We are a prosthetics workshop that fits people who have lost the left arm above the elbow.
We need a powered upper arm prosthesis that we can make to measure and that our own technicians fit, adjust and repair.

1. Volume: about 120 a year, each for one wearer. For the first, the limb ends 135 mm above the elbow's axis and the wrist lies 225 mm below it.
2. Mass of the whole arm: 1.9 kg.
3. The elbow goes from within 10° of straight to at least 130° of bend. It stays at any angle, without current, and then holds 70 N m up or down (230 N at 305 mm from the elbow).
4. The wearer frees the elbow with at most 40 N, either for a moment or to leave it swinging. The freed forearm must not drop, and its support must be adjustable.
5. The lower arm turns about the upper arm by at least 70° each way, and stays where the other hand puts it.
6. The hand turns all round in steps of 30° or less, and holds each against 2 N m.
7. The hand is powered and commanded without the other hand. It grips with at least 80 N, opens to at least 90 mm and closes fully within 1.5 s.
8. It carries 120 N on the fingers without current. With no power it can still be forced open, at 150 N or less.
9. The arm stays on the wearer with that 120 N in the hand.
10. It runs on a rechargeable 7.4 V supply inside the arm. No wires show.
11. It keeps our joint sizes: 70 mm round below the socket, 50 mm at the wrist. The hand comes off without tools.
12. The forearm is at most 90 mm across, to pass a sleeve, and the hand looks like a hand.
13. It meets sweat, dust and splashes daily.
14. This is a premium product. Function comes before price.

The designer's answer:

**What the loads ask for**

Two cases size the arm. The locked elbow takes 230 N at 305 mm, which is 70 N m in either direction. The hand carries 120 N at about 350 mm. The forearm's own weight asks only about 2.2 N m, so holding needs some thirty times more torque than lifting. That ratio decides the elbow.

**Power in the hand only**

A motor elbow that lifts the forearm and 2 kg at 0.3 m needs 2.2 + 5.9 = 8 N m. At 100°/s that is 14 W before losses, more than the hand's whole motor, and it would still need a brake for 70 N m. It also stops with the battery. So the elbow swings freely, a spring carries the forearm, and a cord works a lock. Only the grip has a motor.

**A lock without steps**

A toothed lock on a 38 mm drum would put 70 / 0.019 = 3.7 kN on one tooth. With 72 teeth the pitch is only 1.7 mm, and the elbow still stops in 5° steps. Wrap springs stop anywhere. Two face each other on the steel drum, one against lowering and one against raising.

Each has 12.7 turns of 4 x 1 mm flat wire, wound 0.4 mm smaller than the drum. At 70 N m the wire pulls 70 / 0.021 = 3.3 kN, or 830 MPa. I estimate a hold of 78 N m at a friction of 0.07 and about twice that at 0.08. Every lock is therefore proof-loaded before its springs are set.

One aluminium lever opens both springs. The cord pulls it at 25.2 mm through 30°, or 13 mm of cord. A wire pawl in a heart-shaped track keeps the lever open after a firm pull. I expect 30 N to free the elbow and 35 N to toggle it.

**From axle to forearm**

The drum is one piece with its axle, in 42CrMo4, and runs in bronze bushes. Each 7075 side arm is pressed onto a 14 mm hexagon, because play there would be felt at the hand. The forearm shell is screwed to a lug on each arm and to a bulkhead between them, in two rows 68 mm apart. The lower row takes 230 x (305 - 48) / 68 = 870 N, or 435 N in each M4 screw.

**A spring that weighs the forearm**

The forearm's moment follows the sine of the bend, which a plain spring does not. A band from the ball therefore turns a cam in the forearm, and the cam presses two nested coil springs through a roller. They go from 220 to 505 N over 11 mm and store (220 + 505) / 2 x 0.011 = 4.0 J. Between 145° and 5° that gives 4.0 / (cos 5° - cos 145°) = 2.2 N m. A handwheel moves the springs' seat by five turns, for 1.6 to 2.3 N m. A stretched silicone band covers the wheel's window, where the flexible circuits could otherwise be glimpsed and water get in. It is rolled up the forearm to reach the wheel. Its pad is hollow, since the wheel can stand 0.6 mm out of the shell.

**Turning the upper arm**

A hollow stud passes through the turntable, and a disc spring draws the joint onto a PTFE-lined washer with 3.1 kN. The washer's edge lies at 27 mm. The worst pose is near 30° of bend. There 230 N square to the forearm makes 230 x (0.305 + 0.040 x cos 30°) = 78 N m at the washer. With 2.9 kN the joint would stay seated only up to (2900 - 115) x 0.027 = 75 N m. The nut therefore presses the disc spring to a height of 1.61 mm, and its 3.1 kN keep the joint seated up to (3100 - 115) x 0.027 = 81 N m. Above that it tilts until the spring lies flat, 0.11 mm later. That is only 3 N m over the load, less than such springs vary, so the seating must be checked at the full 230 N on every arm, and a spring that lets it lift exchanged for a stronger one. Friction of about 7.5 N m holds the position. It comes from the same 3.1 kN, so the nut must not be slackened to ease the turn. A pin in a curved slot limits the turn to 80° each way.

**A wrist that turns without end**

Sixteen 4 mm balls in ground races carry the hand. The 120 N acts 134 mm from them and tilts the joint with 16 N m; I estimate 240 N on the worst ball. Two spring plungers drop into 18 holes, one every 20°. With at least 47 N on each ball they hold 2.3 N m or more. Cables would limit the turn, so a coaxial plug carries supply and signals. A nut on the 50 mm ring releases the hand.

**A grip that holds by itself**

A spur gear train would need a brake to hold 120 N without current. A lead screw needs none while its friction stays above 0.063. A 10 W motor with a 24:1 gearhead gives 3.8 A x 6.9 mN m/A x 24 x 0.81 = 0.51 N m, and the greased 1/4-20 screw turns that into 970 N. A bronze nut with a rack on each side drives two sectors of 15 mm radius. After losses each pivot has 6.95 N m, or 92 N at a pad 75 mm below it. A thrust bearing takes the screw's pull.

A screw that locks also traps fingers. The thumb is therefore clamped to its sector by disc springs and slips at 5000 N x 0.1 x 9.8 mm x 2 = 9.8 N m, or 130 N at the pad.

**Staying on the limb**

The limb is about 56 x 77 mm across, or 3400 mm². Suction of 0.2 bar holds 68 N, but the load and the arm together pull about 140 N. So chest and shoulder straps share the work with the valve. The hook and loop closure laps 110 x 38 mm, which holds 290 N at 7 N/cm².

**Shapes for one wearer, parts for all**

Both sockets, the ball and the forearm shells are sintered PA12. The sockets change with each wearer, and printing needs no moulds for any of them. A carbon laminate would be stiffer for its weight, but the shop has no laminating. The outer socket has a 2.8 mm wall and beaded edges.

At 120 a year most metal pieces are turned and milled, with grinding where balls and bushes run. Glove, inner hand, the window's band and the two caps on the battery lid are moulded silicone. Bearings, battery, muscle electrodes, gear motor, plungers and slip ring are bought.

**Leads through three joints**

The battery and the elbow board fit between limb and elbow, where their weight does not load the forearm. Two flexible circuits, 3.5 mm wide, go down inside the arm. At turntable and elbow they lie as loose clock springs, so they bend and never twist. Their sockets have nine and ten ways and cannot be swapped.

Water can short the lithium pack beside the limb. A foam strip, squeezed from 1.5 to 1 mm, therefore seals the edge of the battery lid, and neutral silicone closes its two screw heads. Glue doesn't hold on silicone, so the soft cap over the switch is 0.3 mm wider than its bore and pressed in. The switch is worked through it. A pull-out plug closes the charging socket. It sits in the lid and not in the socket, whose contact would cut the supply. The arm is charged only in the dry.

**Building and repairing**

The elbow is built around its drum, then the balancer is added. Its spring tube goes in last, with the elbow folded, and its thread loads the springs. The forearm shell slides over everything, and the window's band over the shell. For repair, three screws release the elbow from the socket once the splash sleeve, which isn't in the model yet, is rolled down and the lock cord is untied and drawn out of its fitting, two open the battery bay once the silicone is picked out of their heads, and the hand comes off by its nut once the glove's cuff is rolled back. Fresh silicone must close the two heads again.

**Check against the brief**

1. Fit: met. The socket's floor lies 134.6 mm above the axis, and the hand's flange at the wrist 223 to 225.5 mm below it. The printed and machined pieces suit 120 a year.
2. Mass: missed. The pieces add up to about 2.18 kg; the nylon shells and the elbow's metal cost the difference. The outer socket and forearm shell must go to an outside laminator for carbon, and the elbow's metal be lightened where 70 N m allows; the saving has to be worked out, and the price rises.
3. Elbow: range met, 5° to 145° without the splash sleeve. The 70 N m is to be tested, since the turntable stays seated by only 3 N m in its worst pose, less than its disc spring may vary, and the wrap springs depend steeply on friction.
4. Freeing force: to be tested, 30 and 35 N expected. The support adjusts from 1.6 to 2.3 N m; beyond 120° of bend the band leaves its track and the lift strays; how far must be worked out, and the cam cut to suit. Also to be tested.
5. Turning: 80° each way, met. Holding by friction is to be tested.
6. Wrist: met, 20° steps and at least 2.3 N m.
7. Hand: 92 N, about 100 mm, and 41° at 34°/s = 1.2 s. These are calculated and still to be tested, since grease and glove take their share. Two muscle electrodes command it.
8. Carrying and forcing open: to be tested. Both depend on grease; 130 N is expected for the slip.
9. Staying on: to be tested on the wearer.
10. Supply: met, and the band over the handwheel's window hides the flexible circuits. At rest the arm draws 0.1 A, so 0.9 Ah lasts nine hours at most, less with use. The wearer must switch off or recharge during a long day.
11. Joints: 70 and 50 mm, met, and no tool is needed. The wrist's screw coupling does not take hands with other couplings.
12. Size: 80 mm across, met. The glove gives the hand its look.
13. Environment: the glove covers the hand and a band the handwheel's window, and the battery lid, switch and charging socket are sealed. How tight these are is to be tested. The elbow has no liquid seal. Missed there for splashes and dust, and water can still reach the pack from there through the hollow stud. The elbow needs a splashproof stretch sleeve, whose drag on bend, turn and lock cord has to be tested, and whether its folds still leave 130° of bend, since at 145° only 2 to 4 mm lie between forearm and socket. Resistance to sweat isn't shown: turntable and wrist ring are bare aluminium and the wrist's coupling is bare steel. They need anodising and plating, with their fits allowed for and the ground ball track left unplated.
14. Price: not costed.

**Open points**

The model that follows still lacks the carbon shells, the lighter elbow metal, the elbow's splash sleeve, the recut cam and the anodising and plating against sweat, and no arm is released before they are made and the tests are passed.

design.py (build123d, millimetres) builds the pieces and their assembly, and ends with product, the parts list, where each made piece names the folder of its shop programs. Part 1 of 5:

FILE: design.py
import functools
import math

from build123d import *


# A left above-elbow prosthesis: winged socket, friction turntable, ball elbow with a cord-worked wrap spring lock and a
# cam balancer, turning wrist, and a myoelectric hand. Every link is drawn about the elbow's centre: x outward, -y forward,
# z up the arm. In the forearm and the hand, s is the distance down from the elbow.

# ---------------------------------------------------------------- pose
ELBOW_Z, LEAN, TURNED, BENT = 261, 5, 12, 51
STRAIGHT, FOLDED, TURN_RANGE = 5, 145, 80
TRUNK = Pos(0, 0, ELBOW_Z)
UPPER = TRUNK * Rot(0, -LEAN, 0)
BALL = UPPER * Rot(0, 0, TURNED)
FORE = BALL * Rot(-BENT, 0, 0)

# ---------------------------------------------------------------- outer shapes
# Rows: inner edge x, z; outer edge x, z; front y, back y
RIM_Z, RIM_D, SOCKET_WALL, LINER_WALL = 22, 70, 2.8, 1.6
SOCKET = ((-35, 22, 35, 22, -35, 35, 2), (-37, 48, 37, 48, -35.5, 39, 2), (-42, 88, 42, 84, -37, 45, 2), (-41, 122, 46, 125, -42, 50, 2.2),
          (-36, 160, 47, 168, -47, 54, 2.4), (-30, 192, 43, 214, -49, 57, 2.6), (-28, 213, 33, 260, -51, 59, 2.5), (-33, 230, 14, 301, -53, 61, 2.4),
          (-45, 243, -17, 341, -57, 64, 2.5), (-68, 252, -58, 364, -63, 68, 2.6), (-100, 256, -100, 372, -66, 70, 2.7), (-130, 258, -130, 374, -66, 70, 2.7))
# The brim of the wings, from the front wing over the shoulder, round the rear wing and under the armpit: x, y, z
WING_BRIM = tuple((*point, 2) for point in (
    (-109, -64, 305), (-107, -64, 318), (-99, -64, 327), (-86, -63, 329), (-60, -58, 330), (-34, -49, 330), (-14, -28, 330), (-8, 5, 330), (-17, 40, 330), (-39, 58, 330), (-66, 64, 330), (-86, 67, 329), (-99, 68, 327),
    (-107, 68, 318), (-109, 68, 305), (-105, 66, 292), (-90, 63, 285), (-65, 57, 274), (-51, 57, 271), (-37, 59, 270), (-27, 58, 262), (-22, 54, 247), (-18, 49, 231), (-18, 42, 215), (-24, 27, 205), (-27, 8, 203),
    (-26, -9, 206), (-26, -19, 216), (-26, -29, 229), (-25, -39, 241), (-25, -47, 253), (-29, -52, 267), (-43, -51, 270), (-57, -51, 271), (-70, -54, 276), (-90, -59, 285), (-105, -62, 292)))
# The inner socket
LINER = ((2, 133, 16, 133, -6, 10, 2), (-3, 135, 21, 135, -12, 16, 2), (-9, 142, 27, 143, -19, 24, 2), (-15, 158, 32, 161, -25, 33, 2.1), (-20, 180, 35, 188, -30, 42, 2.3),
         (-23, 197, 36, 216, -32, 48, 2.4), (-23, 215, 27, 257, -34, 52, 2.4), (-28, 233, 9, 297, -42, 53, 2.4), (-41, 247, -20, 334, -48.5, 55.5, 2.4), (-56, 254, -46, 351, -52, 58, 2.4))
# Its brim is rolled outward. In the armpit the roll is 10 thick and covers the outer socket's edge; all round it stands 0.5 into the skin and seals the suction
LINER_BRIM = ((-42, -50, 298, 2.2), (-39, -49, 311, 2.2), (-29, -43, 317, 2.2), (-11, -23, 317, 2.2), (-5, 5, 317, 2.2), (-11, 32, 317, 2.2), (-29, 50, 317, 2.2), (-39, 55, 311, 2.2), (-42, 56, 298, 2.2), (-43, 54, 282, 2.2),
              (-35, 52, 274, 2.2), (-24, 52, 268, 2.2), (-21, 49, 254, 2.2), (-20, 44, 241, 2.2), (-19, 38, 227, 2.2), (-20, 29, 217, 3), (-22, 18, 214, 4.5), (-22, 8, 213, 5), (-22, -2, 214, 4.5), (-20, -12, 217, 3),
              (-19, -20, 224, 2.2), (-19, -26, 233, 2.2), (-20, -34, 244, 2.2), (-21, -40, 257, 2.2), (-25, -44, 269, 2.2), (-36, -45, 274, 2.2), (-43, -48, 284, 2.2))
BRIM_PROUD = 0.5
WRIST_S, SHELL_WALL = 225, 2.4
FOREARM = tuple((-w, -s, w, -s, front, back, n) for s, w, front, back, n in (
    (-20, 33.5, -31, 33, 4.2), (0, 34.8, -31, 37, 3.9), (22, 38, -25, 39.5, 3.5), (48, 40, -16, 40, 3.2), (70, 39.5, -14, 40, 3), (88, 38.5, -16, 40, 2.8),
    (110, 36.8, -21, 39, 2.7), (136, 34, -25, 36, 2.3), (162, 31, -27, 33, 2.1), (182, 28.6, -27, 30, 2), (203, 26.9, -26.9, 26.9, 2), (WRIST_S - 1, 26.7, -26.7, 26.7, 2)))
# The gloved hand. Palm rows: s, palm side x, back x, thumb side y, little finger side y, fullness
PALM = ((197, -29, 34.5, -30, 30, 2), (206, -28.8, 33, -29.5, 29.5, 2), (215, -28.6, 31, -28.7, 28.7, 2), (WRIST_S, -28.5, 28.5, -28.5, 28.5, 2), (236, -28.5, 28.5, -28.5, 28.5, 2),
        (260, -29, 28, -30, 35, 2.4), (281, -38, 35, -32, 45, 3))
# Knuckle table, x, y, s: from the palm's edge to the back, and from the thumb's side to the little finger's
KNUCKLES = (((-45, -26, 294), (-45, 14, 294), (-30, 23, 292), (-24, 34, 292), (-18, 46, 292)),
            ((-19, -31, 309), (-19, 11, 318), (-16, 22, 318), (-14, 34, 313), (-9, 50, 303)),
            ((2, -31, 313), (-1, -5, 324), (-2, 14, 325), (-1, 32, 322), (1, 50, 312)),
            ((32, -29, 306), (37, -5, 308), (36, 14, 308), (31, 32, 306), (23, 48, 301)))
# Each digit grows from one field of that table. Rows: x, y, s, thickness, width
DIGITS = {(0, 0): ((-36, -5, 319, 25, 25), (-43, -5, 337, 23, 23), (-48, -5, 350, 19, 21), (-51, -5, 360, 13, 15)),
          (2, 0): ((10, -15, 332, 24, 18.5), (-1, -14.5, 353, 23, 18.5), (-21, -14.5, 360, 20, 18), (-34, -14.5, 362, 19, 17.5), (-44, -14.5, 365, 14, 13)),
          (2, 1): ((10, 4.5, 333, 24, 17.5), (-1, 4.5, 353, 23, 18), (-21, 4.5, 360, 20, 18), (-35, 4.5, 363, 18, 17.5), (-47, 4.5, 368, 13, 13)),
          (2, 2): ((9, 23, 332, 22, 17), (-2, 23, 350, 21, 17), (-20, 23, 357, 19, 17), (-35, 23, 360, 17, 16), (-47, 23, 363, 13, 12)),
          (2, 3): ((7, 40.5, 325, 20, 16), (-3, 40, 341, 19, 16), (-17, 39.5, 351, 18, 15.5), (-29, 39.5, 358, 16, 15), (-39, 39.5, 363, 12, 12))}
GLOVE_WALL, INNER_WALL, FINGER_SLEEVE, THUMB_SLEEVE = 1.5, 2.2, (18, 36), (29, -50)  # a sleeve begins at this radius and angle from its pivot
# The inside stands back at the webs and at the fingers' roots, so that the glove's wall keeps 0.9 there.
WEBS = {**{("knuckle", i, j): (0, 0, rise) for i, rise in ((2, 2), (3, 4.5)) for j in (1, 2, 3)},
        **{("digit", 2, j, 0, corner): (0, y, 0) for j, corner, y in ((0, 1, -2), (1, 1, -1), (1, 3, 1), (2, 3, 2), (3, 0, 2), (3, 3, 4.5))}, ("knuckle", 2, 3): (1.5, 0.5, 2)}
# Moulded on the glove: a nail on each digit, in shares of the digit's width, and the crease at the root of the index finger, in x and s.
NAIL, NAIL_RISE, CREASE, CREASE_W, CREASE_DEPTH = (0.75, 0.6), 0.5, ((8, 323), (2, 325), (-4, 329)), 1.6, 0.4
HAND_PARTING = ((1, 180), (0, 295), (9, 330), (-1, 351), (-21, 358), (-47, 366), (-90, 366))  # x, s of the line between back and palm

# ---------------------------------------------------------------- holes
CLEAR = {2: 2.4, 2.5: 2.9, 3: 3.4, 4: 4.5}  # ISO 273 medium
SINK = {2: 4.5, 2.5: 5.6, 3: 6.72, 4: 8.96}  # ISO 10642 heads
TIGHT, BOND = 0.02, 0.04  # by which a dowel's hole is reamed small, and the play of a bonded seat
PITCH = {2: 0.4, 2.5: 0.45, 3: 0.5, 4: 0.7, 5: 0.8, 6: 1}


def polar(r, angle):
    return r * math.cos(math.radians(angle)), r * math.sin(math.radians(angle))


def tangent_end(centre, r, angle, length):
    """The end of a straight that leaves a circle clockwise at that angle."""
    return tuple(Vector(centre[:2]) + Vector(polar(r, angle)) + Vector(polar(length, angle - 90)))[:2]


def groove(rim, floor, ends):
    """The corners of a groove in a turned profile; profiles are lists of radius and height."""
    return (rim, ends[0]), (floor, ends[0]), (floor, ends[1]), (rim, ends[1])


# ---------------------------------------------------------------- socket, valve, electrodes, battery, harness
VALVE = Location(Plane((4, -44, 214), x_dir=(1, 0, 0), z_dir=(0, -1, 0)))  # the floor of the dish
CRATER, CRATER_BLEND, CRATER_RIM = ((-22, 28, 52), (0, 30, 42), (9.5, 28, 34)), 3, 1.3  # rows: height, half width, half length
DISH, DISH_WALL = ((0, 22.5, 26), (4, 24, 29), (10, 25.5, 31.5)), 2
# The limb pushes air out through a duct from the cup's end and past the flap, and suction shuts it. The flap sits in the cap, and half a turn of the cap
# lifts its O-ring out of the cone and lets the limb go. Inside of the valve
VALVE_D, VALVE_THREAD, VALVE_PITCH, VALVE_END, SEAL_CONE, CAP_D, CAP_UNDER, CAP_EDGE, CAP_TOP, CAP_END, CAP_RELIEF = 26, 22, 1.5, -9.6, (11.7, -4), 40, 1, 5.5, 9.4, -9.6, (-4.6, -2.2)
CAP_FLUTES, FLUTE_D, FLUTE_DEPTH = 12, 8, 0.8  # finger notches
SEAT_THREAD, SEAT_RELIEF, CHAMBER, FLAP_D, FLAP_Z, FLAP_SLOT_R, VENTS, VENT_R, VENT_D, VENT_PIN, VENT_PIN_D = 15, (-5.5, -3.15), (11.6, -1.5), 14.8, -4, 4.8, 4, 2, 1.5, 10, 4
VALVE_HOUSING = ((VALVE_THREAD / 2, VALVE_END), (12.6, VALVE_END), (VALVE_D / 2, VALVE_END + 0.4), (VALVE_D / 2, CAP_RELIEF[1]), (SEAL_CONE[0], CAP_RELIEF[1]), (VALVE_THREAD / 2, SEAL_CONE[1]))
CAP_STEM = ((VENT_PIN_D / 2, CHAMBER[1]), (CHAMBER[0] / 2, CHAMBER[1]), *groove(CHAMBER[0] / 2, 7.7, SEAT_RELIEF[::-1])[:3], (SEAT_THREAD / 2, SEAT_RELIEF[0]), (SEAT_THREAD / 2, CAP_END), (10.2, CAP_END),
            (VALVE_THREAD / 2, CAP_END + 0.8), *groove(VALVE_THREAD / 2, 9.6, CAP_RELIEF)[:3], (12.8, CAP_RELIEF[1]), (12.8, CAP_UNDER), (CAP_D / 2, CAP_UNDER), (CAP_D / 2, CAP_EDGE))
VALVE_SEAT = ((0, CAP_END), (6.8, CAP_END), (SEAT_THREAD / 2, CAP_END + 0.7), (SEAT_THREAD / 2, FLAP_Z - 0.7), (6.8, FLAP_Z), (0, FLAP_Z))
DUCT, DUCT_D, DUCT_WALL, DUCT_CHAMBER = ((4, -35.2, 206), (6, -34.2, 192), (8, -31, 174), (9, -26.8, 157), (9, -20.8, 141), (9, -13, 132.8), (9, -2, 130.6)), 4, 1.2, (23, -10.8)
CUP_AXIS, CRADLE, CRADLE_RIBS, CRADLE_T, CRADLE_GAP = (9, 2), ((15, 129), (62, 100), (62, 147), (15, 147)), (30, 150, 245, 320), 2, 0.3  # ribs that carry the cup's end
ELECTRODE, LEG_D, LEG_Z, MOUNT, MOUNT_LIP, GAIN_Y, GAIN_HOLE = (18, 27, 9.5), 2.5, 4.5, (23, 42, 6), 1.5, 6, 5
ELECTRODES = [Location(Plane((-12, -8, 167), x_dir=(2, -5, 0), z_dir=(-15, -6, -4))), Location(Plane((8, 36.2, 172), x_dir=(-1, 0, 0), z_dir=(0, 5, -2)))]
LINER_SCREW = (-33, 286)  # x, z on both wings
BAY = Location(Plane((2, 37, 98), x_dir=(-1, 0, 0), z_dir=(0, 7, -1)))  # the battery lid's seat
LID, PACK, PACK_AT, LID_SCREWS, JACK_AT, SWITCH_AT, PANEL = (42, 80), (30, 50, 15), (0, 5, -11), ((0, 35.5), (0, -34)), (11.5, -30), (-11.5, -30), 2
PACK_PAD, PACK_FOAM, PACK_COLLAR, PACK_WINDOW = 2, 3, 10, (22, 34, 4)  # the foam under and round the pack is squeezed from 3 to 2
PACK_ROOM = (PACK[0] + 2 * PACK_PAD, PACK[1] + 2 * PACK_PAD)
LID_SEAL = (2, 1, 1.5)  # width, depth of its rebate, height before the lid squeezes it
# Both stand in the lid's bores, with z from the panel. The plug stays out of the charging socket, so that it doesn't open the contact there.
SWITCH_CAP = ((0, 4.4), (6.9, 4.4), (6.9, 0), (5.7, 0), (5.7, 3.6), (2, 3.6), (2, 3.05), (0, 3.05))
CHARGING_PLUG = ((0, 9), (4, 9), (4, 7.5), (3, 7.5), (3, 4), (6.8, 4), (6.8, 0), (5.1, 0), (5.1, 2.1), (0, 2.1))
TOGGLE = Location(Plane((-28.5, -45, 123), x_dir=(0, 0, 1), z_dir=(1, 0, 0)))
TOGGLE_D, TOGGLE_L, TOGGLE_FLAT, TOGGLE_SCREW, TOGGLE_SPOT, TOGGLE_EYE, TOGGLE_CHAMFER, CORD_D, CORD_HOLE, EYE_FLARE = 8, 21, 3, 6, 5, -2, 0.8, 2.5, 2.8, 4.4
RIVET_X, RIVET_Z, WING_FRONT, WING_BACK, WEBBING, FOAM = -121, 309, -67, 71, 1.5, 6
CHEST_W, CHEST_SLOPE, CHEST_DROP, SHOULDER_W, PAD_W, PAD_R, UNDERARM_W, UNDERARM_DROP = 38, 21, 5, 20, 64, 18, 60, 13  # webbing of 38 and 20
POST_HOLE, POST_END_GAP = 5.2, 14
RIVET = TRUNK * Pos(RIVET_X, 0, RIVET_Z)
CHEST = RIVET * Rot(0, -CHEST_SLOPE, 0)
# Courses of straps: x, y, and the radius by which the strap's middle goes round that point, to the left if positive
RING_BARS, RING_WIRE, FOLD, PLY = ((-66, -91), (-77, -96)), 3, 2.25, WEBBING + 0.1
TAB_Y, BACK_Y = WING_FRONT - 1.5 * WEBBING, WING_BACK + 1.5 * WEBBING
FRONT_TAB = ((POST_END_GAP, TAB_Y, 0), (-18, TAB_Y - 40, 40), (*RING_BARS[0], FOLD), (-18, TAB_Y - 40, PLY - 40), (POST_END_GAP, TAB_Y - PLY, 0))
CHEST_ARCS = ((-161, -22, -100), (-228, -15, -72), (-215, 18, -84), (-140, -60, -168))  # behind the wearer
TAIL_R, TAIL_END, TAPE, TAPE_FROM, LOOP_END = 2 * FOLD - CHEST_ARCS[0][2], 250, FOLD - WEBBING / 2, 15, 243
CHEST_STRAP = ((*tangent_end(CHEST_ARCS[0], TAIL_R, TAIL_END, 10), 0), (*CHEST_ARCS[0][:2], TAIL_R), (*RING_BARS[1], FOLD), *CHEST_ARCS, (-22, BACK_Y + 40, 40), (POST_END_GAP, BACK_Y, 0))
# Hook tape is sewn under the strap's tail and loop tape onto the strap. They lap by 110 x 38, which holds 290 N at 7 N/cm2
HOOK_TAPE, LOOP_TAPE = (((*tangent_end(CHEST_ARCS[0], TAIL_R - FOLD + r, end, 1), 0), (*CHEST_ARCS[0][:2], TAIL_R - FOLD + r), (*RING_BARS[1], r)) for end, r in ((TAIL_END, TAPE / 2), (LOOP_END, -TAPE / 2)))
SHOULDER_ARCS = ((WING_FRONT + 11.25, 12, -12), (-18, 7, -44), (22, 7, -44), (WING_BACK - 11.25, 12, -12))
SHOULDER_STRAP = ((WING_FRONT - WEBBING / 2, -12, 0), *SHOULDER_ARCS, (WING_BACK + WEBBING / 2, -12, 0))
SHOULDER_PAD = tuple((x, y, r + (WEBBING + FOAM) / 2) for x, y, r in SHOULDER_ARCS)
UNDERARM_PAD = ((-288.3, -47.4, 0), *((x, y, r + (WEBBING + FOAM) / 2) for x, y, r in CHEST_ARCS[1:3]), (-281.5, 63.7, 0))

# ---------------------------------------------------------------- turntable
SPIGOT_R, SPIGOT_TOP, RING_R, RING_TOP, RING_KEY, LOCK_SCREW_Z, LOCK_SCREWS = 30.2, 51, 32.6, 51.5, (6, 3), 48, (40, 90, 140)
HEAD_Z, HEAD_TOP, FLOOR_Z, DECK_Z, STUD_D, STUD_TOP, STUD_THREAD_Z, SPANNER_ROOM = 33, 39, 40.5, 45, 12, 56.5, 47.6, -12
FIBRE_GROOVE, FLANGE_SEAM, DECK_BORE, STUD_BORE, HEAD_SPIGOT = (34, 36.5), (19.6, 20.6), 12.1, 7, (15.9, 40.2)
FLANGE_BREAK = 0.2  # on the edges of the flange's groove, which a hand meets
# The keyed washer's two tabs reach 1.4 into keyways in the stud's plain shank: the deck's 6 N m puts 570 N and 160 MPa on each.
KEYWAY_D, KEYWAY_R, KEYWAY_Z, TAB_PLAY, WASHER_PLAY = 3, 6, 44.5, 0.1, 0.15
BOSS_D, BOSS_END, CIRCLIP_GROOVE = 10, 25, (25.7, 26.8)  # for a circlip DIN 471 10 x 1
LAMINATION_RING = ((30.65, RIM_Z), (RING_R, RIM_Z), *groove(RING_R, 31.7, FIBRE_GROOVE), (RING_R, RING_TOP - 0.6), (RING_R - 0.6, RING_TOP), (SPIGOT_R + 0.05, RING_TOP), (SPIGOT_R + 0.05, 22.4))
TURNTABLE = ((29.2, 18), (34.4, 18), (RIM_D / 2, 18.6), (RIM_D / 2, FLANGE_SEAM[0] - FLANGE_BREAK), *groove(RIM_D / 2 - FLANGE_BREAK, 34.4, FLANGE_SEAM), (RIM_D / 2, FLANGE_SEAM[1] + FLANGE_BREAK),
             (RIM_D / 2, RIM_Z), (SPIGOT_R, RIM_Z), (SPIGOT_R, SPIGOT_TOP - 0.5), (SPIGOT_R - 0.5, SPIGOT_TOP),
             (24.5, SPIGOT_TOP), (24.5, DECK_Z), (DECK_BORE / 2, DECK_Z), (DECK_BORE / 2, FLOOR_Z), (28.7, FLOOR_Z), (28.7, 18.5))
FRAME_HEAD = ((STUD_BORE / 2 + 0.5, BOSS_END), (4.98, BOSS_END), *groove(4.98, 4.8, CIRCLIP_GROOVE), (4.98, HEAD_Z), (28.6, HEAD_Z), (28.6, HEAD_TOP - 0.5), (28.1, HEAD_TOP), (HEAD_SPIGOT[0], HEAD_TOP), HEAD_SPIGOT,
              (STUD_D / 2, HEAD_SPIGOT[1]), (STUD_D / 2, STUD_TOP - 0.7), (5.3, STUD_TOP), (STUD_BORE / 2 + 0.5, STUD_TOP), (STUD_BORE / 2, STUD_TOP - 0.5), (STUD_BORE / 2, BOSS_END + 0.5))
# The disc spring, DIN 2093 A 25 and 2.05 high when free, draws the head onto the thrust washer with 3.1 kN: it stays seated up to 81 N m, and turns with about 7.5 N m.
THRUST_WASHER, WASHER_PIN, WASHER, DISC_SPRING = (32, 54), (21.5, 0, 4), (25, 2.5), (12.2, 25, 1.5, 1.61)
TURN_PIN_R, TURN_GROOVE, SPACER_X, SPACER_H, ELBOW_BOARD = 13, 2, 21, 14, (52, 44, 14)
# The flexible circuits cross the turntable as a clock spring, above the spanner's way to the nut: two loose turns on edge, between a hub on the stud and a cup under the board.
# They leave the hub by a notch with round lips, and the cup by a slot and a channel to the board's hole. A drop of neutral silicone fixes them in notch and slot.
COIL_TURNS, COIL_EXIT, COIL_HUB, COIL_CUP, COIL_ROOM, COIL_GAP, NOTCH_ANGLE = 2, 180, (3, 7), (11.3, 12.5), (57.3, 61.4), 0.5, 32  # hub and cup: inner and outer radius
# The hub's two dogs stand in a slot across the stud's end, inside the nut's thread, and the cup's roof keeps them there.
HUB_UNDER, DOG_SLOT_DEPTH, DOG_ENDS, DOG_L, DOG_PLAY, DOG_LEAD_IN = 55.7, 2.5, (3.7, 5.2), 2.2, 0.15, 0.4
FLEX_HUB = ((COIL_HUB[0], STUD_TOP), (5.45, STUD_TOP), (6.25, HUB_UNDER), (COIL_CUP[1], HUB_UNDER), (COIL_CUP[1], COIL_ROOM[0]), (COIL_HUB[0], COIL_ROOM[0]))
SPACER_TOP, BOARD_Z, CUP_EAR_W, SPACER_SEAT_D, CUP_CHANNEL, CUP_SLOT, CUP_LEAD_IN = DECK_Z + SPACER_H, 63, 9, 6.1, (6, 0.8), 2.3, 0.4  # the channel: width, depth

# ---------------------------------------------------------------- elbow
BALL_R, BALL_INNER, BALL_TOP, BALL_FLAT, TRACK_R, BAND_W, BAND_T, CLIP_Z, CLIP_T = 33, 30.6, 17.7, 25.5, 32, 12, 1, 8.5, 1.7
CLIP_BOSS, CLIP_WING, SEAM = 13, ((0, 2), (10.5, 7, 1.5), (10.5, -6.5, 1.5), (0, -2)), (0.6, 0.4)  # the seams round ball and ears: width, depth
BALL_SCREWS, CORD_EXIT = ((13.3, 2.3), (-13, 8.6)), Plane((-15, -29.4, 13.5), z_dir=(-9, -4.5, -1))
CORD_FAIRLEAD = ((0, -8), (3, -8), (1.7, -1.5, 8), (3, 5), (0, 5))
CHEEK_X, CHEEK_T, CHEEK_R, CHEEK_TOP, CHEEK_SCREW_Y, BUSH_D, AXLE_D, AXLE_HEX = 17, 6, 19.8, 15.5, 11.5, 18, 16, 14
BUSH = ((8.3, 0), (10.5, 0), (10.5, 1), (9.02, 1), (9.02, 6.4), (8.7, 7), (8, 7), (8, 0.3))
ARM_X, ARM_T, ARM_HUB = 26, 4, 14
DRUM_D, DRUM_X, DRUM_HUB, DRUM_RIM, DRUM_WEB, DRUM_BRIDGE, DRUM_HOLE_D, STOP_R, STOP_ANGLE, LEAD_HOLE_X = 38, 15, 9, 17, 5, 50, 6, 14.5, 315, -9
# The flexible circuits cross the elbow as a second clock spring: nearly two loose turns round the hub, in the drum's inner pocket. Neutral silicone fixes them on the inner cheek and in the axle's sleeve
DRUM_COIL_TURNS, DRUM_COIL_ENTRY, DRUM_COIL_LIP, DRUM_COIL_X, DRUM_COIL_R = 2, 115, 25, -13, (10, 15)  # inner and outer radius
# Each side arm is pressed onto a hexagon that is 0.04 over its hole, and a hollow screw draws it onto the shoulder with 2 kN. The axle's ends stay soft and end 0.2 inside the arms.
# Whole flanks bear, without play: 70 N m puts 150 MPa on them, over the 60 of the fit.
AXLE_BORE, AXLE_END, JOURNAL_R, SHOULDER_X, LEAD_HOLE_D, HEX_TIGHT, HEX_LEAD_IN = 11, ARM_X + ARM_T - 0.2, 7.96, 15.95, 7, 0.04, 0.3
AXLE_THREAD, AXLE_PITCH, AXLE_RUN_OUT, AXLE_NECK, AXLE_SCREW_L, AXLE_SCREW_HEAD, AXLE_SCREW_KEY, KEY_PLAY = 10, 1, (10.2, AXLE_END - 1.5), 22, 7.5, (19, 1.8), 6, 0.06
AXLE_SCREW = ((AXLE_SCREW_KEY / 2, -AXLE_SCREW_L), (4.4, -AXLE_SCREW_L), (AXLE_THREAD / 2, 0.6 - AXLE_SCREW_L), (AXLE_THREAD / 2, 0), (AXLE_SCREW_HEAD[0] / 2, 0), (AXLE_SCREW_HEAD[0] / 2, 0.8), (6.5, AXLE_SCREW_HEAD[1]),
              (3.8, AXLE_SCREW_HEAD[1]), (AXLE_SCREW_KEY / 2, 1))
HALF_DRUM = ((DRUM_D / 2, DRUM_X - 0.2), (DRUM_D / 2 - 0.2, DRUM_X), (DRUM_HUB - 0.1, DRUM_X), (DRUM_HUB - 0.1, SHOULDER_X), (JOURNAL_R, SHOULDER_X), (JOURNAL_R, AXLE_END - 0.3), (7.6, AXLE_END),
             (AXLE_RUN_OUT[0] / 2, AXLE_END), (AXLE_RUN_OUT[0] / 2, AXLE_RUN_OUT[1]), (AXLE_THREAD / 2, AXLE_RUN_OUT[1]), (AXLE_THREAD / 2, AXLE_NECK), (AXLE_BORE / 2, AXLE_NECK))
LOCK_DRUM = (*((r, -z) for r, z in HALF_DRUM[::-1]), *HALF_DRUM)
# Two equal wrap springs face each other on the drum: the front one holds against lowering, the rear one against raising. Each is flat wire on edge, wound 0.4 smaller
# than the drum, which preloads it with 0.5 N m. Its 12.7 turns hold 78 N m at a friction of 0.07 on the oiled drum, and 160 at 0.08. 70 N m pulls 3.3 kN in the wire, or 830 MPa.
WRAP_WIRE, WRAP_PITCH, WRAP_X, WRAP_TURN, WRAP_FREE, WRAP_BEND, WRAP_TANG = (4, 1), 1.05, -0.9, 4570, 44, 8, 4
WRAP_R, WRAP_LEAD, WRAP_END, WRAP_END_X = (DRUM_D + WRAP_WIRE[0]) / 2 - 0.02, 35.5, (180 + WRAP_TURN) % 360, WRAP_X - WRAP_PITCH * WRAP_TURN / 360
TANG_CENTRE = Vector(polar(WRAP_R + WRAP_BEND, WRAP_END))
WRAP_TIP = (TANG_CENTRE.X - WRAP_BEND, TANG_CENTRE.Y + WRAP_TANG, WRAP_END_X)
# The wire's end is brazed into a slit stud before it is hardened (70 MPa in the lap). The stud hangs in a sleeve nut, which draws it 2 up or lets it 2 down
# with 3.6 of thread still engaged: that moves the tang 2.8 each way. The lock is proof-loaded first, and each tang then set NOSE_GAP off the lever.
ANCHOR_D, ANCHOR_ENDS, ANCHOR_SLIT = 5, (29.3, 36.8), 1.1
ANCHOR_NUT, NUT_SLEEVE, NUT_Z, NUT_SLOT = (9, 2.4), (7, 5.2), 36.4, (1.5, 0.8)  # width, height
SLEEVE_NUT = ((ANCHOR_D / 2, -NUT_SLEEVE[1]), (NUT_SLEEVE[0] / 2 - 0.3, -NUT_SLEEVE[1]), (NUT_SLEEVE[0] / 2, 0.3 - NUT_SLEEVE[1]), (NUT_SLEEVE[0] / 2, 0), (ANCHOR_NUT[0] / 2, 0), (ANCHOR_NUT[0] / 2, ANCHOR_NUT[1]), (ANCHOR_D / 2, ANCHOR_NUT[1]))
ANCHOR_STUD = ((0, ANCHOR_ENDS[0]), (2, ANCHOR_ENDS[0]), (ANCHOR_D / 2, ANCHOR_ENDS[0] + 0.5), (ANCHOR_D / 2, ANCHOR_ENDS[1] - 0.5), (2, ANCHOR_ENDS[1]), (0, ANCHOR_ENDS[1]))
# The metal of the slot's end takes over from the bumper 2 degrees past straight.
STOP_PIN_D, STOP_OVER, BUMPER_D, BUMPER_T = 5, 2, 7, 3
# The lock lever rocks under the frame head, and its two noses open both springs. The cord frees the elbow with about 30 N and toggles it with 35.
# As wire and drum give under 70 N m, the tang moves 2.3 toward its nose at a friction of 0.09, and 3.1 at 0.07, so the noses rest 3.5 off.
# They meet the tangs after 15 degrees, and push them 2 on when the toggle holds and 3.7 at the end of the pull.
LEVER_Z, LEVER_T, LEVER_HUB, LEVER_EYE, LEVER_PULL, LEVER_HOLD, NOSE_X, NOSE_GAP, NOSE_ROOT, NOSE_R = 26.9, 4, (6.5, 32.8), 8, 30, 23, 12.9, 3.5, (5, 5.5), 2.5
NOSE = (NOSE_X, NOSE_R + NOSE_GAP + WRAP_WIRE[0] / 2 - WRAP_TIP[0])
LEVER_LOBES, LEVER_CORNER, CORD_ARM, CORD_ARM_W, CORD_POST, KNOT_Z = ((15.6, (76, 105, 133)), (15.6, (282, 294, 306, 324))), 1.7, (25.2, 312), 3.6, (5.5, 16.2), 18.7
# A torsion spring round the hub leans on the stop pin, and takes the lever back to its stop with 30 to 60 N mm; the pawl needs about 20.
RETURN_WIRE, RETURN_R, RETURN_PITCH, RETURN_TURN, RETURN_FREE, RETURN_Z, RETURN_LEGS, RETURN_BEND, RETURN_HOOK = 0.8, 7.7, 0.85, 504, 30, 32.5, (10, 8), 1.2, 4
# The heart-shaped track of the toggle: degrees of pull, radius. The pawl goes in by the outer side, rests in the notch, and returns by the inner side.
# The pawl is wound PAWL_FREE degrees outward, so that its hook, with all its play, comes to rest between the two tips of the heart's island.
PAWL_R, PAWL_ANGLE, PAWL_FREE, PAWL_WIRE, TRACK_W, TRACK_DEPTH = 11.2, 290, 3, 1, 1.2, 1.8
PAWL_Z, PAWL_ARM, PAWL_COIL, PAWL_COILS, PAWL_PITCH, PAWL_TAIL, PAWL_BEND, PAWL_HOOK, PAWL_END, PAWL_STUD = 32.3, 16.5, 2.2, 6, 1.1, 7.5, 1.5, 29.4, 36, (3, 12, 25)
HEART = ((-2, PAWL_R), (4, PAWL_R), (12, 13.7), (20, 16.8), (24, 16.8), (31, 16), (28, 16), (LEVER_HOLD, 14.9), (28, 13.8), (31, 13.8), (23, 13), (8, 9.6), (5, 9.6), (-1, PAWL_R))
SIDE_ARM = ((6, -24), (11, -28.4, 4), (-2, -48, 20), (-2, -74, 20), (-8, -104, 20), (-8, -120, 3), (24, -120, 3), (26, -62, 30), (28, -56, 6), (28, -24, 10))
ARM_WINDOWS = ((12, -68, 13), (12, -49, 13))  # y, z, diameter

# ---------------------------------------------------------------- forearm and balancer
EAR_R, SCOOP_R, COVER_WALL, COVER_FROM, POST_AT = 17, 39, 1.5, 23, (-19, -103)
COVER_TIP, COLLAR_LIP = (0, 86, 18), (50, 90)  # along the scoop: the cover's rounded corner, and the ends of the collar's lip that it butts on
LEAD_ROOM = (14, 33.2, -3)  # diameter, how far out, height
COLLAR_FROM, COLLAR_W, COLLAR_SEAM, COLLAR_APEX = 26, 79, ((4, -70), (-26, -143)), (0, 22, -120)
IDLER_AT, IDLER_R, CAM_AT, PULLEY_R, TUBE_X, BAND_END = (30.5, -25), 4, (10, -90), 16, 12.5, -25
# The band runs in one length from its clip under the ball and over the idler to the cam's pulley.
# The idler stands close behind the ball, so that the band lies on its track up to 120 degrees of bend.
BAND_TOP, BAND_TAIL, BAND_WASHER = CLIP_Z + 5, 8, (2.7, 6, 0.5)
BAND_RATIO = (TRACK_R + BAND_T / 2) / (PULLEY_R + BAND_T / 2)
IDLER_W, PULLEY_W, SHAFT_D, CAM_COLLAR, CAM_BEARING = 12.6, 12.4, 8, 6.3, 13
YOKE_PINS, YOKE_R, YOKE_GAP, YOKE_LUGS, APRON_FROM = ((24, -43), (24, -53)), 3.5, 13.2, 20, 6.5
# The yoke's upper holes locate it on the dowels. The lower ones are slots, which take up 0.4 each way in the dowels' distance.
YOKE_HOLE, YOKE_SLOT, YOKE_HOLE_DEPTH = 3.1, 3.8, 8
# Two rows of screws, 68 apart, hold the shell on the bulkhead and on a lug at each side arm: 70 N m, up or down, pulls 450 N in a screw, or 10 MPa on its seat.
LUG_T, LUG_BACK, LUG_S, LUG_L, RAIL_S, RAIL_L = 9, 31, 48, 17, 39, 28
LUG_X, YOKE_END, YOKE_DOWEL = ARM_X - LUG_T / 2, ARM_X - LUG_T - 0.2, (3, 20)
IDLER = ((1.55, -IDLER_W / 2), (IDLER_R, -IDLER_W / 2), (IDLER_R, IDLER_W / 2), (1.55, IDLER_W / 2))
PULLEY = ((SHAFT_D / 2, -PULLEY_W / 2), (PULLEY_R - 0.2, -PULLEY_W / 2), (PULLEY_R, -BAND_W / 2), (PULLEY_R, BAND_W / 2), (PULLEY_R - 0.2, PULLEY_W / 2), (SHAFT_D / 2, PULLEY_W / 2))
# The cam's track goes on for 10 degrees of bend past each stop, and keeps rising past straight. A dowel times it to the pulley.
CAM_BASE, CAM_LIFT, CAM_T, CAM_OVERRUN, CAM_RISE, ROLLER_R, SPRING_PRELOAD, SPRING_RATE = 8, 11, 7, 10, 0.3, 6.5, 220, 25.9  # force and rate of both springs together
CAM_HOLE_R, CAM_PIN, CAM_PIN_D, CAM_HOLES, CAM_HOLE_D = 10.5, 290, 4, (333, 18), 6
PULLEY_HOLES, PULLEY_HOLE_D = (20, 75, 130, 185, 240), 7  # for lightness, on the dowel's circle
CAM_SEAT, PISTON_BORE, PISTON_RUN, TUBE_FLOOR, WHEEL_D, WHEEL_S, WHEEL_THREAD = TUBE_X - CAM_T / 2, 18, 150, 180.2, 24, 187, (176.5, 185.5)
WHEEL_SCREW, TUBE_END, TOMMY_HOLES, TOMMY = 6, WHEEL_S - 1, 8, (3, 5)  # a rod in one of the holes turns the wheel too
WINDOW_COVER = (164, 204, 1.2, 3)  # the band over the wheel's window: its ends, its wall, and how far its pad reaches past the window
CAMSHAFT = ((0, -30), (2.2, -30), (2.485, -29.7), (2.485, -ARM_X), (3.3, -ARM_X), (3.99, -25.3), (3.99, CAM_COLLAR), (5, CAM_COLLAR), (5, CAM_SEAT), (4.01, CAM_SEAT), (4.01, 16.5), (3.7, 17.5), (3.7, 25.6), (3.3, ARM_X),
            (2.485, ARM_X), (2.485, 29.7), (2.2, 30), (0, 30))
ROLLER_BORE = 7  # for a needle cage K 4 x 7 x 7
ROLLER = ((ROLLER_BORE / 2, -CAM_T / 2), (ROLLER_R - 0.3, -CAM_T / 2), (ROLLER_R, 0.3 - CAM_T / 2), (ROLLER_R, CAM_T / 2 - 0.3), (ROLLER_R - 0.3, CAM_T / 2), (ROLLER_BORE / 2, CAM_T / 2))
# Piston and seat each have a step that centres the outer spring and carries the inner one. The piston's greased stem keeps the inner one from buckling.
PISTON_SEAT, PISTON_STEP, PISTON_END, STEP_R, GUIDE_R = 13.5, 15, 33, 5.5, 3.4
PISTON = ((0, -8.5), (8.97, -8.5), (8.97, PISTON_SEAT - 0.4), (8.57, PISTON_SEAT), (STEP_R, PISTON_SEAT), (STEP_R, PISTON_STEP - 0.3), (STEP_R - 0.3, PISTON_STEP), (GUIDE_R, PISTON_STEP),
          (GUIDE_R, PISTON_END - 2), (GUIDE_R - 0.6, PISTON_END), (0, PISTON_END))
FORK_FLAT, FORK_SLOT, FORK_ROOT, SLOT_ROOT = 12, CAM_T + 0.4, 4, 7.5
# The tube goes in last, with the elbow folded and the handwheel backed off; its thread then loads the springs.
TUBE_THREAD, TUBE_NOSE, TUBE_FLANGE, TUBE_FLATS = 22, (110.5, 118.3), (120, 124), 22
SPRING_TUBE = ((9.4, TUBE_NOSE[0]), (10.3, TUBE_NOSE[0]), (TUBE_THREAD / 2, 111.2), *groove(TUBE_THREAD / 2, 10.2, (TUBE_NOSE[1], TUBE_FLANGE[0]))[:3], (12.5, TUBE_FLANGE[0]), (12.5, TUBE_FLANGE[1]), (9.8, TUBE_FLANGE[1]),
               (9.8, TUBE_END - 0.5), (9.3, TUBE_END), (WHEEL_SCREW / 2, TUBE_END), (WHEEL_SCREW / 2, TUBE_FLOOR), (8.9, TUBE_FLOOR), (8.9, PISTON_RUN), (PISTON_BORE / 2, PISTON_RUN), (PISTON_BORE / 2, 110.9))
# Springs and cam lift the level forearm with 2.2 N m, as much as it weighs with the hand; the handwheel sets 1.6 to 2.3.
# Two nested springs share the load, the outer wound right-handed and the inner left-handed. Both are valve spring wire EN 10270-2 VDSiCr, ground, shot-peened and preset.
SPRING_WIRE, SPRING_D, SPRING_COILS, SPRING_FREE = 2.8, 17, 11.5, 64.5
INNER_SPRING_WIRE, INNER_SPRING_D, INNER_SPRING_COILS, INNER_SPRING_FREE = 1.7, 10.6, 17.5, 59.4
SEAT_NOSE, SEAT_STEP, SEAT_S, SEAT_END, SEAT_BEARING = 168, 170.5, 174, 175.5, (172, 176)  # the seat holds a thrust bearing F4-9M
SPRING_SEAT = ((2.2, SEAT_NOSE), (GUIDE_R - 0.4, SEAT_NOSE), (GUIDE_R, SEAT_NOSE + 0.4), (GUIDE_R, SEAT_STEP), (STEP_R - 0.3, SEAT_STEP), (STEP_R, SEAT_STEP + 0.3), (STEP_R, SEAT_S),
               (8.7, SEAT_S), (8.7, SEAT_END), (4.55, SEAT_END), (4.55, SEAT_BEARING[0]), (2.2, SEAT_BEARING[0]))
HANDWHEEL = ((0, SEAT_BEARING[0] - 0.5), (1.6, SEAT_BEARING[0] - 0.5), (1.98, SEAT_BEARING[0] - 0.1), (1.98, SEAT_BEARING[1]), (2.5, SEAT_BEARING[1]), (WHEEL_SCREW / 2, WHEEL_THREAD[0]), *groove(WHEEL_SCREW / 2, 2.3, (WHEEL_THREAD[1], WHEEL_S))[:3],
             (11.5, WHEEL_S), (WHEEL_D / 2, WHEEL_S + 0.5), (WHEEL_D / 2, WHEEL_S + 4.5), (11.5, WHEEL_S + 5), (0, WHEEL_S + 5))
BULKHEAD_S, BULKHEAD_T, BULKHEAD_BACK, BULKHEAD_SIDE_Y, BULKHEAD_SCREW_X, BULKHEAD_WINDOW = 112, 8, 32.5, (-4, 20.5), 13, (-12, 8.5, 21)
BULKHEAD_HOLE = (0, 24, 10)  # for lightness: x, y, diameter

# ---------------------------------------------------------------- wrist, with z from the forearm's end
BALLS, BALL_D, BALL_PITCH_R, BALL_Z, COUPLING_THREAD, STEM_SCREW_R, STEM_FLANGE, STEM_TOP, STEM_BORE = 16, 4, 14.5, 9, 38, 18, 2, 14, 20
# The balls touch at four points, in ground gothic arches: 120 N at the fingers puts 240 N and 2700 MPa on the worst one.
RACE_ARC, RACE_PLAY, RACE_IN, RACE_OUT, RETAINER_TOP = 2.1, 0.005, 13.7, 15.3, 13.2
COUPLING_FACE, COUPLING_FLANGE, COUPLING_TOP, COUPLING_RELIEF, KEY_Z, KEY_SLOT = 3.2, 4.7, 16.5, (11, 12.7), 6.5, (3.1, 4)
# The race ring is centred by its nose in the coupling's pilot, and the thread only draws it down. Pilot, seat and track of each are ground in one holding,
# and the shim between the seats is picked from 0.15 to 0.25, in steps of 0.01, to set the balls' play.
PILOT_R, PILOT_PLAY, RING_NOSE, SHIM = 18.3, 0.005, 12, (33.4, 36.4, 0.2)
# The ratchet: two spring plungers drop into a ring of holes every 20 degrees, and hold about 3 N m.
DETENTS, DETENT_R, DETENT_D, DETENT_DEPTH, PLUNGERS, PLUNGER, PLUNGER_NOTCH, PLUNGER_BALL, PLUNGER_TOP = 18, 18.7, 4, 1.3, (40, 220), (8, 16), 8.5, 5, 2.9

# A knurled nut holds the hand in the 50 mm wrist ring, and the coaxial plug stays in the ring.
WRIST_THREAD, WRIST_PITCH, SHELL_END, BOND_GROOVE, RING_WEB, RING_END, PLUG_D, PLUG_SCREW_R = 50, 1.5, 10.5, (10.5, 13.5), (19, 22.5), 26, 14, 10
WRIST_RING = ((22.4, COUPLING_FLANGE), (24.1, COUPLING_FLANGE), (WRIST_THREAD / 2, 5.6), *groove(WRIST_THREAD / 2, 23.9, BOND_GROOVE), (25, RING_END - 0.6), (24.4, RING_END), (23, RING_END), (23, RING_WEB[1]),
              (PLUG_D / 2 + 0.1, RING_WEB[1]), (PLUG_D / 2 + 0.1, RING_WEB[0]), (22, RING_WEB[0]), (22, 5.1))
WEB_POCKET = (27.4, 43.4, 2.3)  # for lightness, round the plug's flange: inner and outer diameter, depth
NUT_ENDS, NUT_RELIEF = (1.7, 10), (COUPLING_FACE, 5.2)
COUPLING_NUT = ((22.9, NUT_ENDS[0]), (26.1, NUT_ENDS[0]), (26.4, 2), (26.4, 9.7), (26.1, NUT_ENDS[1]), (WRIST_THREAD / 2, NUT_ENDS[1]), *groove(WRIST_THREAD / 2, 25.1, NUT_RELIEF[::-1])[:3], (22.9, NUT_RELIEF[0]))
COUPLING = ((RACE_OUT, COUPLING_FACE), (24.1, COUPLING_FACE), (24.1, COUPLING_FLANGE), (21.98, COUPLING_FLANGE), (21.98, 16), (21.48, COUPLING_TOP), (19.4, COUPLING_TOP), (COUPLING_THREAD / 2, 16.1),
            *groove(COUPLING_THREAD / 2, 19.2, COUPLING_RELIEF[::-1])[:3], (PILOT_R, COUPLING_RELIEF[0]), (PILOT_R, BALL_Z), (RACE_OUT, BALL_Z))
RING_SEAT = ((PILOT_R - 0.3, BALL_Z + SHIM[2]), (PILOT_R - PILOT_PLAY, BALL_Z + SHIM[2] + 0.3), (PILOT_R - PILOT_PLAY, RING_NOSE))
RACE_RING = ((RACE_OUT, BALL_Z + SHIM[2]), *RING_SEAT, (COUPLING_THREAD / 2, COUPLING_RELIEF[1]), (COUPLING_THREAD / 2, 16), (18.5, COUPLING_TOP), (RACE_IN + 0.1, COUPLING_TOP), (RACE_IN + 0.1, RETAINER_TOP + 0.2), (RACE_OUT, RETAINER_TOP + 0.2))
STEM = ((10.4, -0.5), (21.2, -0.5), (21.5, -0.2), (21.5, STEM_FLANGE), (RACE_IN, STEM_FLANGE), *groove(RACE_IN, 12.3, (BALL_Z - 0.5, BALL_Z + 0.5)), (RACE_IN, STEM_TOP - 0.6), (13.3, STEM_TOP), (STEM_BORE / 2, STEM_TOP), (STEM_BORE / 2, -0.1))
RETAINER = ((RACE_IN + 0.15, BALL_Z - 1.6), (RACE_OUT - 0.15, BALL_Z - 1.6), (RACE_OUT - 0.15, RETAINER_TOP), (RACE_IN + 0.15, RETAINER_TOP))
# Every fourth pocket of the retainer snaps over its ball. The others are open, so that the barbed prongs have room to bend aside
POCKET_D, POCKET_MOUTH, SNAP_POCKETS = 4.2, 3.6, range(0, BALLS, 4)
STEM_SCREWS = (90, 180, 320)

# ---------------------------------------------------------------- hand
BASE_Z, BASE_T, PLATE_GAP, PLATE_T, FOOT_X = -5, 4.5, 22.4, 4, 6.5
BEAD_GROOVE = (-3.8, -1.7)
HAND_BASE = ((0, BASE_Z), (24.3, BASE_Z), (24.8, -4.5), *groove(24.8, 23.8, BEAD_GROOVE), (24.8, BASE_Z + BASE_T), (0, BASE_Z + BASE_T))
BASE_LEAD = (-6, 1, 6)  # x, y, diameter
RELIEF_X, RELIEF, RELIEF_DEPTH = -1.5, (9, 21, 3), 1  # a pocket that keeps the motor's rear rim 1 clear
GRIP_X, GRIP_Y, GRIP_S, GRIP_TILT, CLOSED, OPENING = -4, -5, 294, 10, -1, 40  # the pads meet, and stand 100 apart
GRIP = FORE * Pos(GRIP_X, GRIP_Y, -GRIP_S) * Rot(0, GRIP_TILT, 0)  # midway between the pivots; z points to the motor
# A lead screw draws a nut with a rack on each side toward the motor, and the racks turn the two sectors.
MODULE, TEETH, RACK_X, RACK_TEETH, RACK_Z, RACK_W, TONGUE, TONGUE_STEP, SECTOR_T, BACKLASH = 1, 30, 6, 4, -3, 9, (3, 28.4), (21, 4), 7, 0.15
PIVOT_X, RACK_L, RACK_RATIO = MODULE * TEETH / 2 + RACK_X, RACK_TEETH * math.pi * MODULE, math.radians(MODULE * TEETH / 2)
PIVOT_D, PIVOT_BUSH_D, SECTOR_HUB, DRIVE_PIN_R, SECTOR_PIN, FINGER_T = 5, 8, 6.3, 10, 264, 4
SCREW_D, SCREW_PITCH, SCREW_THREAD, SCREW_BEARING, SCREW_TOP, SHAFT_FLAT, SHAFT_END = 6.35, 1.27, (-12.5, 10.3), (12.3, 16.8), 18, 1.5, 13.5  # 1/4-20 UNC, on a thrust bearing F7-13M
LEAD_SCREW = ((0, SCREW_THREAD[0]), (2.4, SCREW_THREAD[0]), (SCREW_D / 2, -11.7), *groove(SCREW_D / 2, 2.3, (SCREW_THREAD[1], SCREW_BEARING[0]))[:3], (3.49, SCREW_BEARING[0]), (3.49, SCREW_BEARING[1]),
              (6.2, SCREW_BEARING[1]), (6.2, SCREW_TOP), (0, SCREW_TOP))
MOTOR_D, MOTOR_L, MOTOR_Z, MOUNT_Z, MOUNT_W, MOUNT_SCREW_X, MOUNT_HOLE, MOTOR_SCREW_R, MOTOR_PILOT = 22, 43, 20, 10.5, 25, 8.3, 7.5, 9, 13
MOTOR_SCREWS = (0, 180)
# The safety clutch: a nested pair of disc springs on each side presses the thumb's fork with 5 kN onto raised rings on its sector, of radius 8.5 to 11. The rings are greased
# like the rack: at a friction of 0.1 it slips at 9.8 N m, or 130 N on the pad, and the thumb gives way; it holds the motor's 6.95 N m down to 0.07.
CLUTCH_D, CLUTCH_PITCH, CLUTCH_DISC, CLUTCH_NEST, CLUTCH_NUT, CLUTCH_FLATS, RELEASE, RELEASE_PIN, RELEASE_RIM = 10, 0.75, (10.2, 20, 1.5, 1.58), 2, (14, 2.5), 12, 35, (12, 280), 12.4
CLUTCH_R, CLUTCH_RECESS, THUMB_PIN = 11, (17, 0.3), (3, 12)
HAND_PLATE = ((-9.7, 230), (9.7, 230), (11, 250, 20), (15, 276, 10), (22.5, 293, 5), (24.8, 311.4, 4.4), (10.6, 311.4, 4), (4.5, 304, 2), (0.5, 308, 2), (-14, 305.5, 2), (-15, 301, 4), (-30.5, 296, 5), (-30, 285, 5), (-17, 272, 10), (-11, 250, 20))  # x, s
PLATE_WINDOW, BOARD_SCREWS, BOARD_LIFT, HAND_BOARD = (-4, 243, 7), ((1, 253), (0, 268)), 5, (-17, 246, 19, 286)
FINGER = ((14.5, 320, 30), (11, 345, 14), (-6, 358, 24), (-37, 365.5, 2.4), (-37.5, 360, 2.4), (-6, 350.5, 16), (3, 340, 10), (5.5, 318, 30))  # x, s, corner radius
THUMB = ((-29.5, 314, 30), (-37.5, 335, 30), (-45.5, 353.5, 2.4), (-50.5, 351.5, 2.4), (-45.5, 333, 30), (-38.5, 311, 30))
THUMB_T, THUMB_FORK, THUMB_GAP, THUMB_SLOT, THUMB_STEP, FORK_DEPTH, SLEEVE_GRIP = 7, 11, SECTOR_T + 0.02, 14.5, 22, 16, 0.2

# ---------------------------------------------------------------- where the leads plug into the two boards
ELBOW_SOCKETS = {name: [(x + pitch * k, y) for k in range(pins)] for name, x, y, pitch, pins in (
    ("pack", -5, -15.5, -3, 3), ("switch", 5, -15.5, 3, 2), ("charger", -13, 16, -2, 3), ("opening", -18, 10, 2, 3), ("closing", 14, 10, 2, 3))}
# The flexible circuits are 3.5 wide, with tails of 5 and 5.5 for FPC sockets of 0.5 pitch, which pass the sleeves in stud and axle and the axle screw's hexagon.
# Each has one layer of rolled copper, 0.035 thick, midway between its films, and is cut with a corner at each end of both clock springs, so that it is never creased.
FLEX_SOCKET_X, FLEX_SOCKET_DEPTH, FLEX_HOLE, FLEX_T = 8.5, 2.2, 7.5, 0.15
HAND_SOCKETS, HAND_SOCKET_PITCH, HAND_SOCKET_DEPTH = {"wrist": (-9.6, 252.3), "motor": (11.5, 252.3)}, 2, 3.4


# ---------------------------------------------------------------- sculpted bodies
def oval(row, count, start=0.0):
    """Points round a section that spans from (x0, z0) to (x1, z1) and from y0 to y1. n: 2 an ellipse, 3 full."""
    x0, z0, x1, z1, y0, y1, n = row
    middle, across, deep = Vector(x0 + x1, y0 + y1, z0 + z1) / 2, Vector(x1 - x0, 0, z1 - z0) / 2, Vector(0, y1 - y0, 0) / 2
    turns = [math.radians(start + 360 * k / count) for k in range(count)]
    return [middle + (across * math.cos(t) + deep * math.sin(t)) / (abs(math.cos(t)) ** n + abs(math.sin(t)) ** n) ** (1 / n) for t in turns]


def even(rows, count):
    """Rows at even steps, on curves that pass through the given ones and never overshoot them."""
    steps = [max(math.dist(a[:2], b[:2]) / 2 + math.dist(a[2:4], b[2:4]) / 2, abs(b[4] - a[4])) for a, b in zip(rows, rows[1:])]
    rates = [[(v - u) / h for u, v in zip(a, b)] for a, b, h in zip(rows, rows[1:], steps)]
    slopes = [rates[0], *([2 * p * q / (p + q) if p * q > 0 else 0 for p, q in zip(a, b)] for a, b in zip(rates, rates[1:])), rates[-1]]
    out = []
    for i in range(count):
        s, k = i * sum(steps) / (count - 1), 0
        while k < len(steps) - 1 and s > steps[k]:
            s, k = s - steps[k], k + 1
        t, h = s / steps[k], steps[k]
        out.append([(1 + 2 * t) * (1 - t) ** 2 * a + t * (1 - t) ** 2 * h * p + t * t * (3 - 2 * t) * b + t * t * (t - 1) * h * q
                    for a, b, p, q in zip(rows[k], rows[k + 1], slopes[k], slopes[k + 1])])
    return out


@functools.cache
def lofted(rows, wall=0.0, count=30):
    """A smooth solid through the rows; with wall, the room inside it."""
    rows, rings = even(rows, count), []
    for k, (x0, z0, x1, z1, y0, y1, n) in enumerate(rows):
        a, b = rows[max(k - 1, 0)], rows[min(k + 1, count - 1)]
        run, span = math.dist(a[:2], b[:2]) / 2 + math.dist(a[2:4], b[2:4]) / 2, math.dist((x0, z0), (x1, z1))
        f = wall * math.hypot(1, (math.dist(b[:2], b[2:4]) - math.dist(a[:2], a[2:4])) / 2 / run) / span
        front, back = (wall * math.hypot(1, (b[i] - a[i]) / run) for i in (4, 5))
        row = (x0 + (x1 - x0) * f, z0 + (z1 - z0) * f, x1 - (x1 - x0) * f, z1 - (z1 - z0) * f, y0 + front, y1 - back, n)
        rings.append(oval(row, 48, 90))
    side = Face.make_surface_from_array_of_points([ring + ring[:1] for ring in rings], 0.02, min_deg=3)
    return Solid(Shell([side, *(Face(Wire([edge])) for edge in side.edges() if edge.is_closed)])).fix()


def brim(rows, wall, line, less=0.0, count=120):
    """A round bead along a closed line on a lofted wall. less: by how much its radius is smaller."""
    skin, path, beads = lofted(rows, wall).faces().sort_by(SortBy.AREA)[-1], Edge.make_spline([p[:3] for p in line], periodic=True), []
    marks = [0, *(path.param_at_point(p[:3]) for p in line[1:]), 1]
    for k in range(count):
        i = max(i for i, mark in enumerate(marks) if mark <= k / count)
        share = (k / count - marks[i]) / (marks[i + 1] - marks[i])
        radius, foot = line[i][3] * (1 - share) + line[(i + 1) % len(line)][3] * share, skin.closest_points(path @ (k / count))[0]
        out = skin.normal_at(foot)
        beads.append((foot + out * (radius - BRIM_PROUD), out, radius - less))
    rings = []
    for k, (centre, out, radius) in enumerate(beads):
        plane = Plane(centre, x_dir=(beads[(k + 1) % count][0] - beads[k - 1][0]).cross(out), z_dir=beads[(k + 1) % count][0] - beads[k - 1][0])
        rings.append([plane.from_local_coords(polar(radius, 90 + 30 * j)) for j in range(13)])
    return Solid(Shell([Face.make_surface_from_array_of_points(rings + rings[:1], 0.02, min_deg=3)])).fix()


def brimmed(shell, rows, wall, line):
    """A socket that is trimmed along a line, and ends there in a bead."""
    return largest(shell - brim(rows, wall, line, 0.15)) + brim(rows, wall, line)


@functools.cache
def hand_net():
    """The hand as a net of four-sided meshes: the palm's rows, the knuckle table, and the rows of each finger."""
    rim = [(3, j) for j in range(4)] + [(i, 4) for i in (3, 2, 1)] + [(0, j) for j in (4, 3, 2, 1)] + [(i, 0) for i in range(3)]
    net, meshes, step = {}, [], 360 / len(rim)
    band = lambda a, b: meshes.extend((a[k - 1], a[k], b[k], b[k - 1]) for k in range(len(a)))
    rings = [[("palm", r, k) for k in range(len(rim))] for r in range(len(PALM))] + [[("knuckle", *ij) for ij in rim]]
    for ring, (s, x0, x1, y0, y1, n) in zip(rings, PALM):
        points = oval((x0, -s, x1, -s, y0, y1, n), len(rim), -2 * step)
        middle = sum(points, Vector()) / len(points)
        net.update({key: middle + (p - middle) * 3 / (2 + math.cos(math.radians(step))) for key, p in zip(ring, points)})
    net.update({("knuckle", i, j): Vector(x, y, -s) for i, line in enumerate(KNUCKLES) for j, (x, y, s) in enumerate(line)})
    for a, b in zip(rings, rings[1:]):
        band(a, b)
    for i in range(3):
        for j in range(4):
            ring, rows = [("knuckle", *ij) for ij in ((i + 1, j), (i + 1, j + 1), (i, j + 1), (i, j))], DIGITS.get((i, j), ())
            for r, (x, y, s, thick, wide) in enumerate(rows):
                a, b = rows[max(r - 1, 0)], rows[min(r + 1, len(rows) - 1)]
                back = Vector(b[2] - a[2], 0, b[0] - a[0]).normalized() * thick * 0.54
                new = [("digit", i, j, r, k) for k in range(4)]
                net.update({key: Vector(x, y + v * wide * 0.54, -s) + back * u for key, (u, v) in zip(new, ((1, -1), (1, 1), (-1, 1), (-1, -1)))})
                band(ring, new)
                ring = new
            meshes.append(tuple(ring))
    fans = {key: [m[m.index(key):] + m[:m.index(key)] for m in meshes if key in m] for key in net}
    return net, meshes, fans
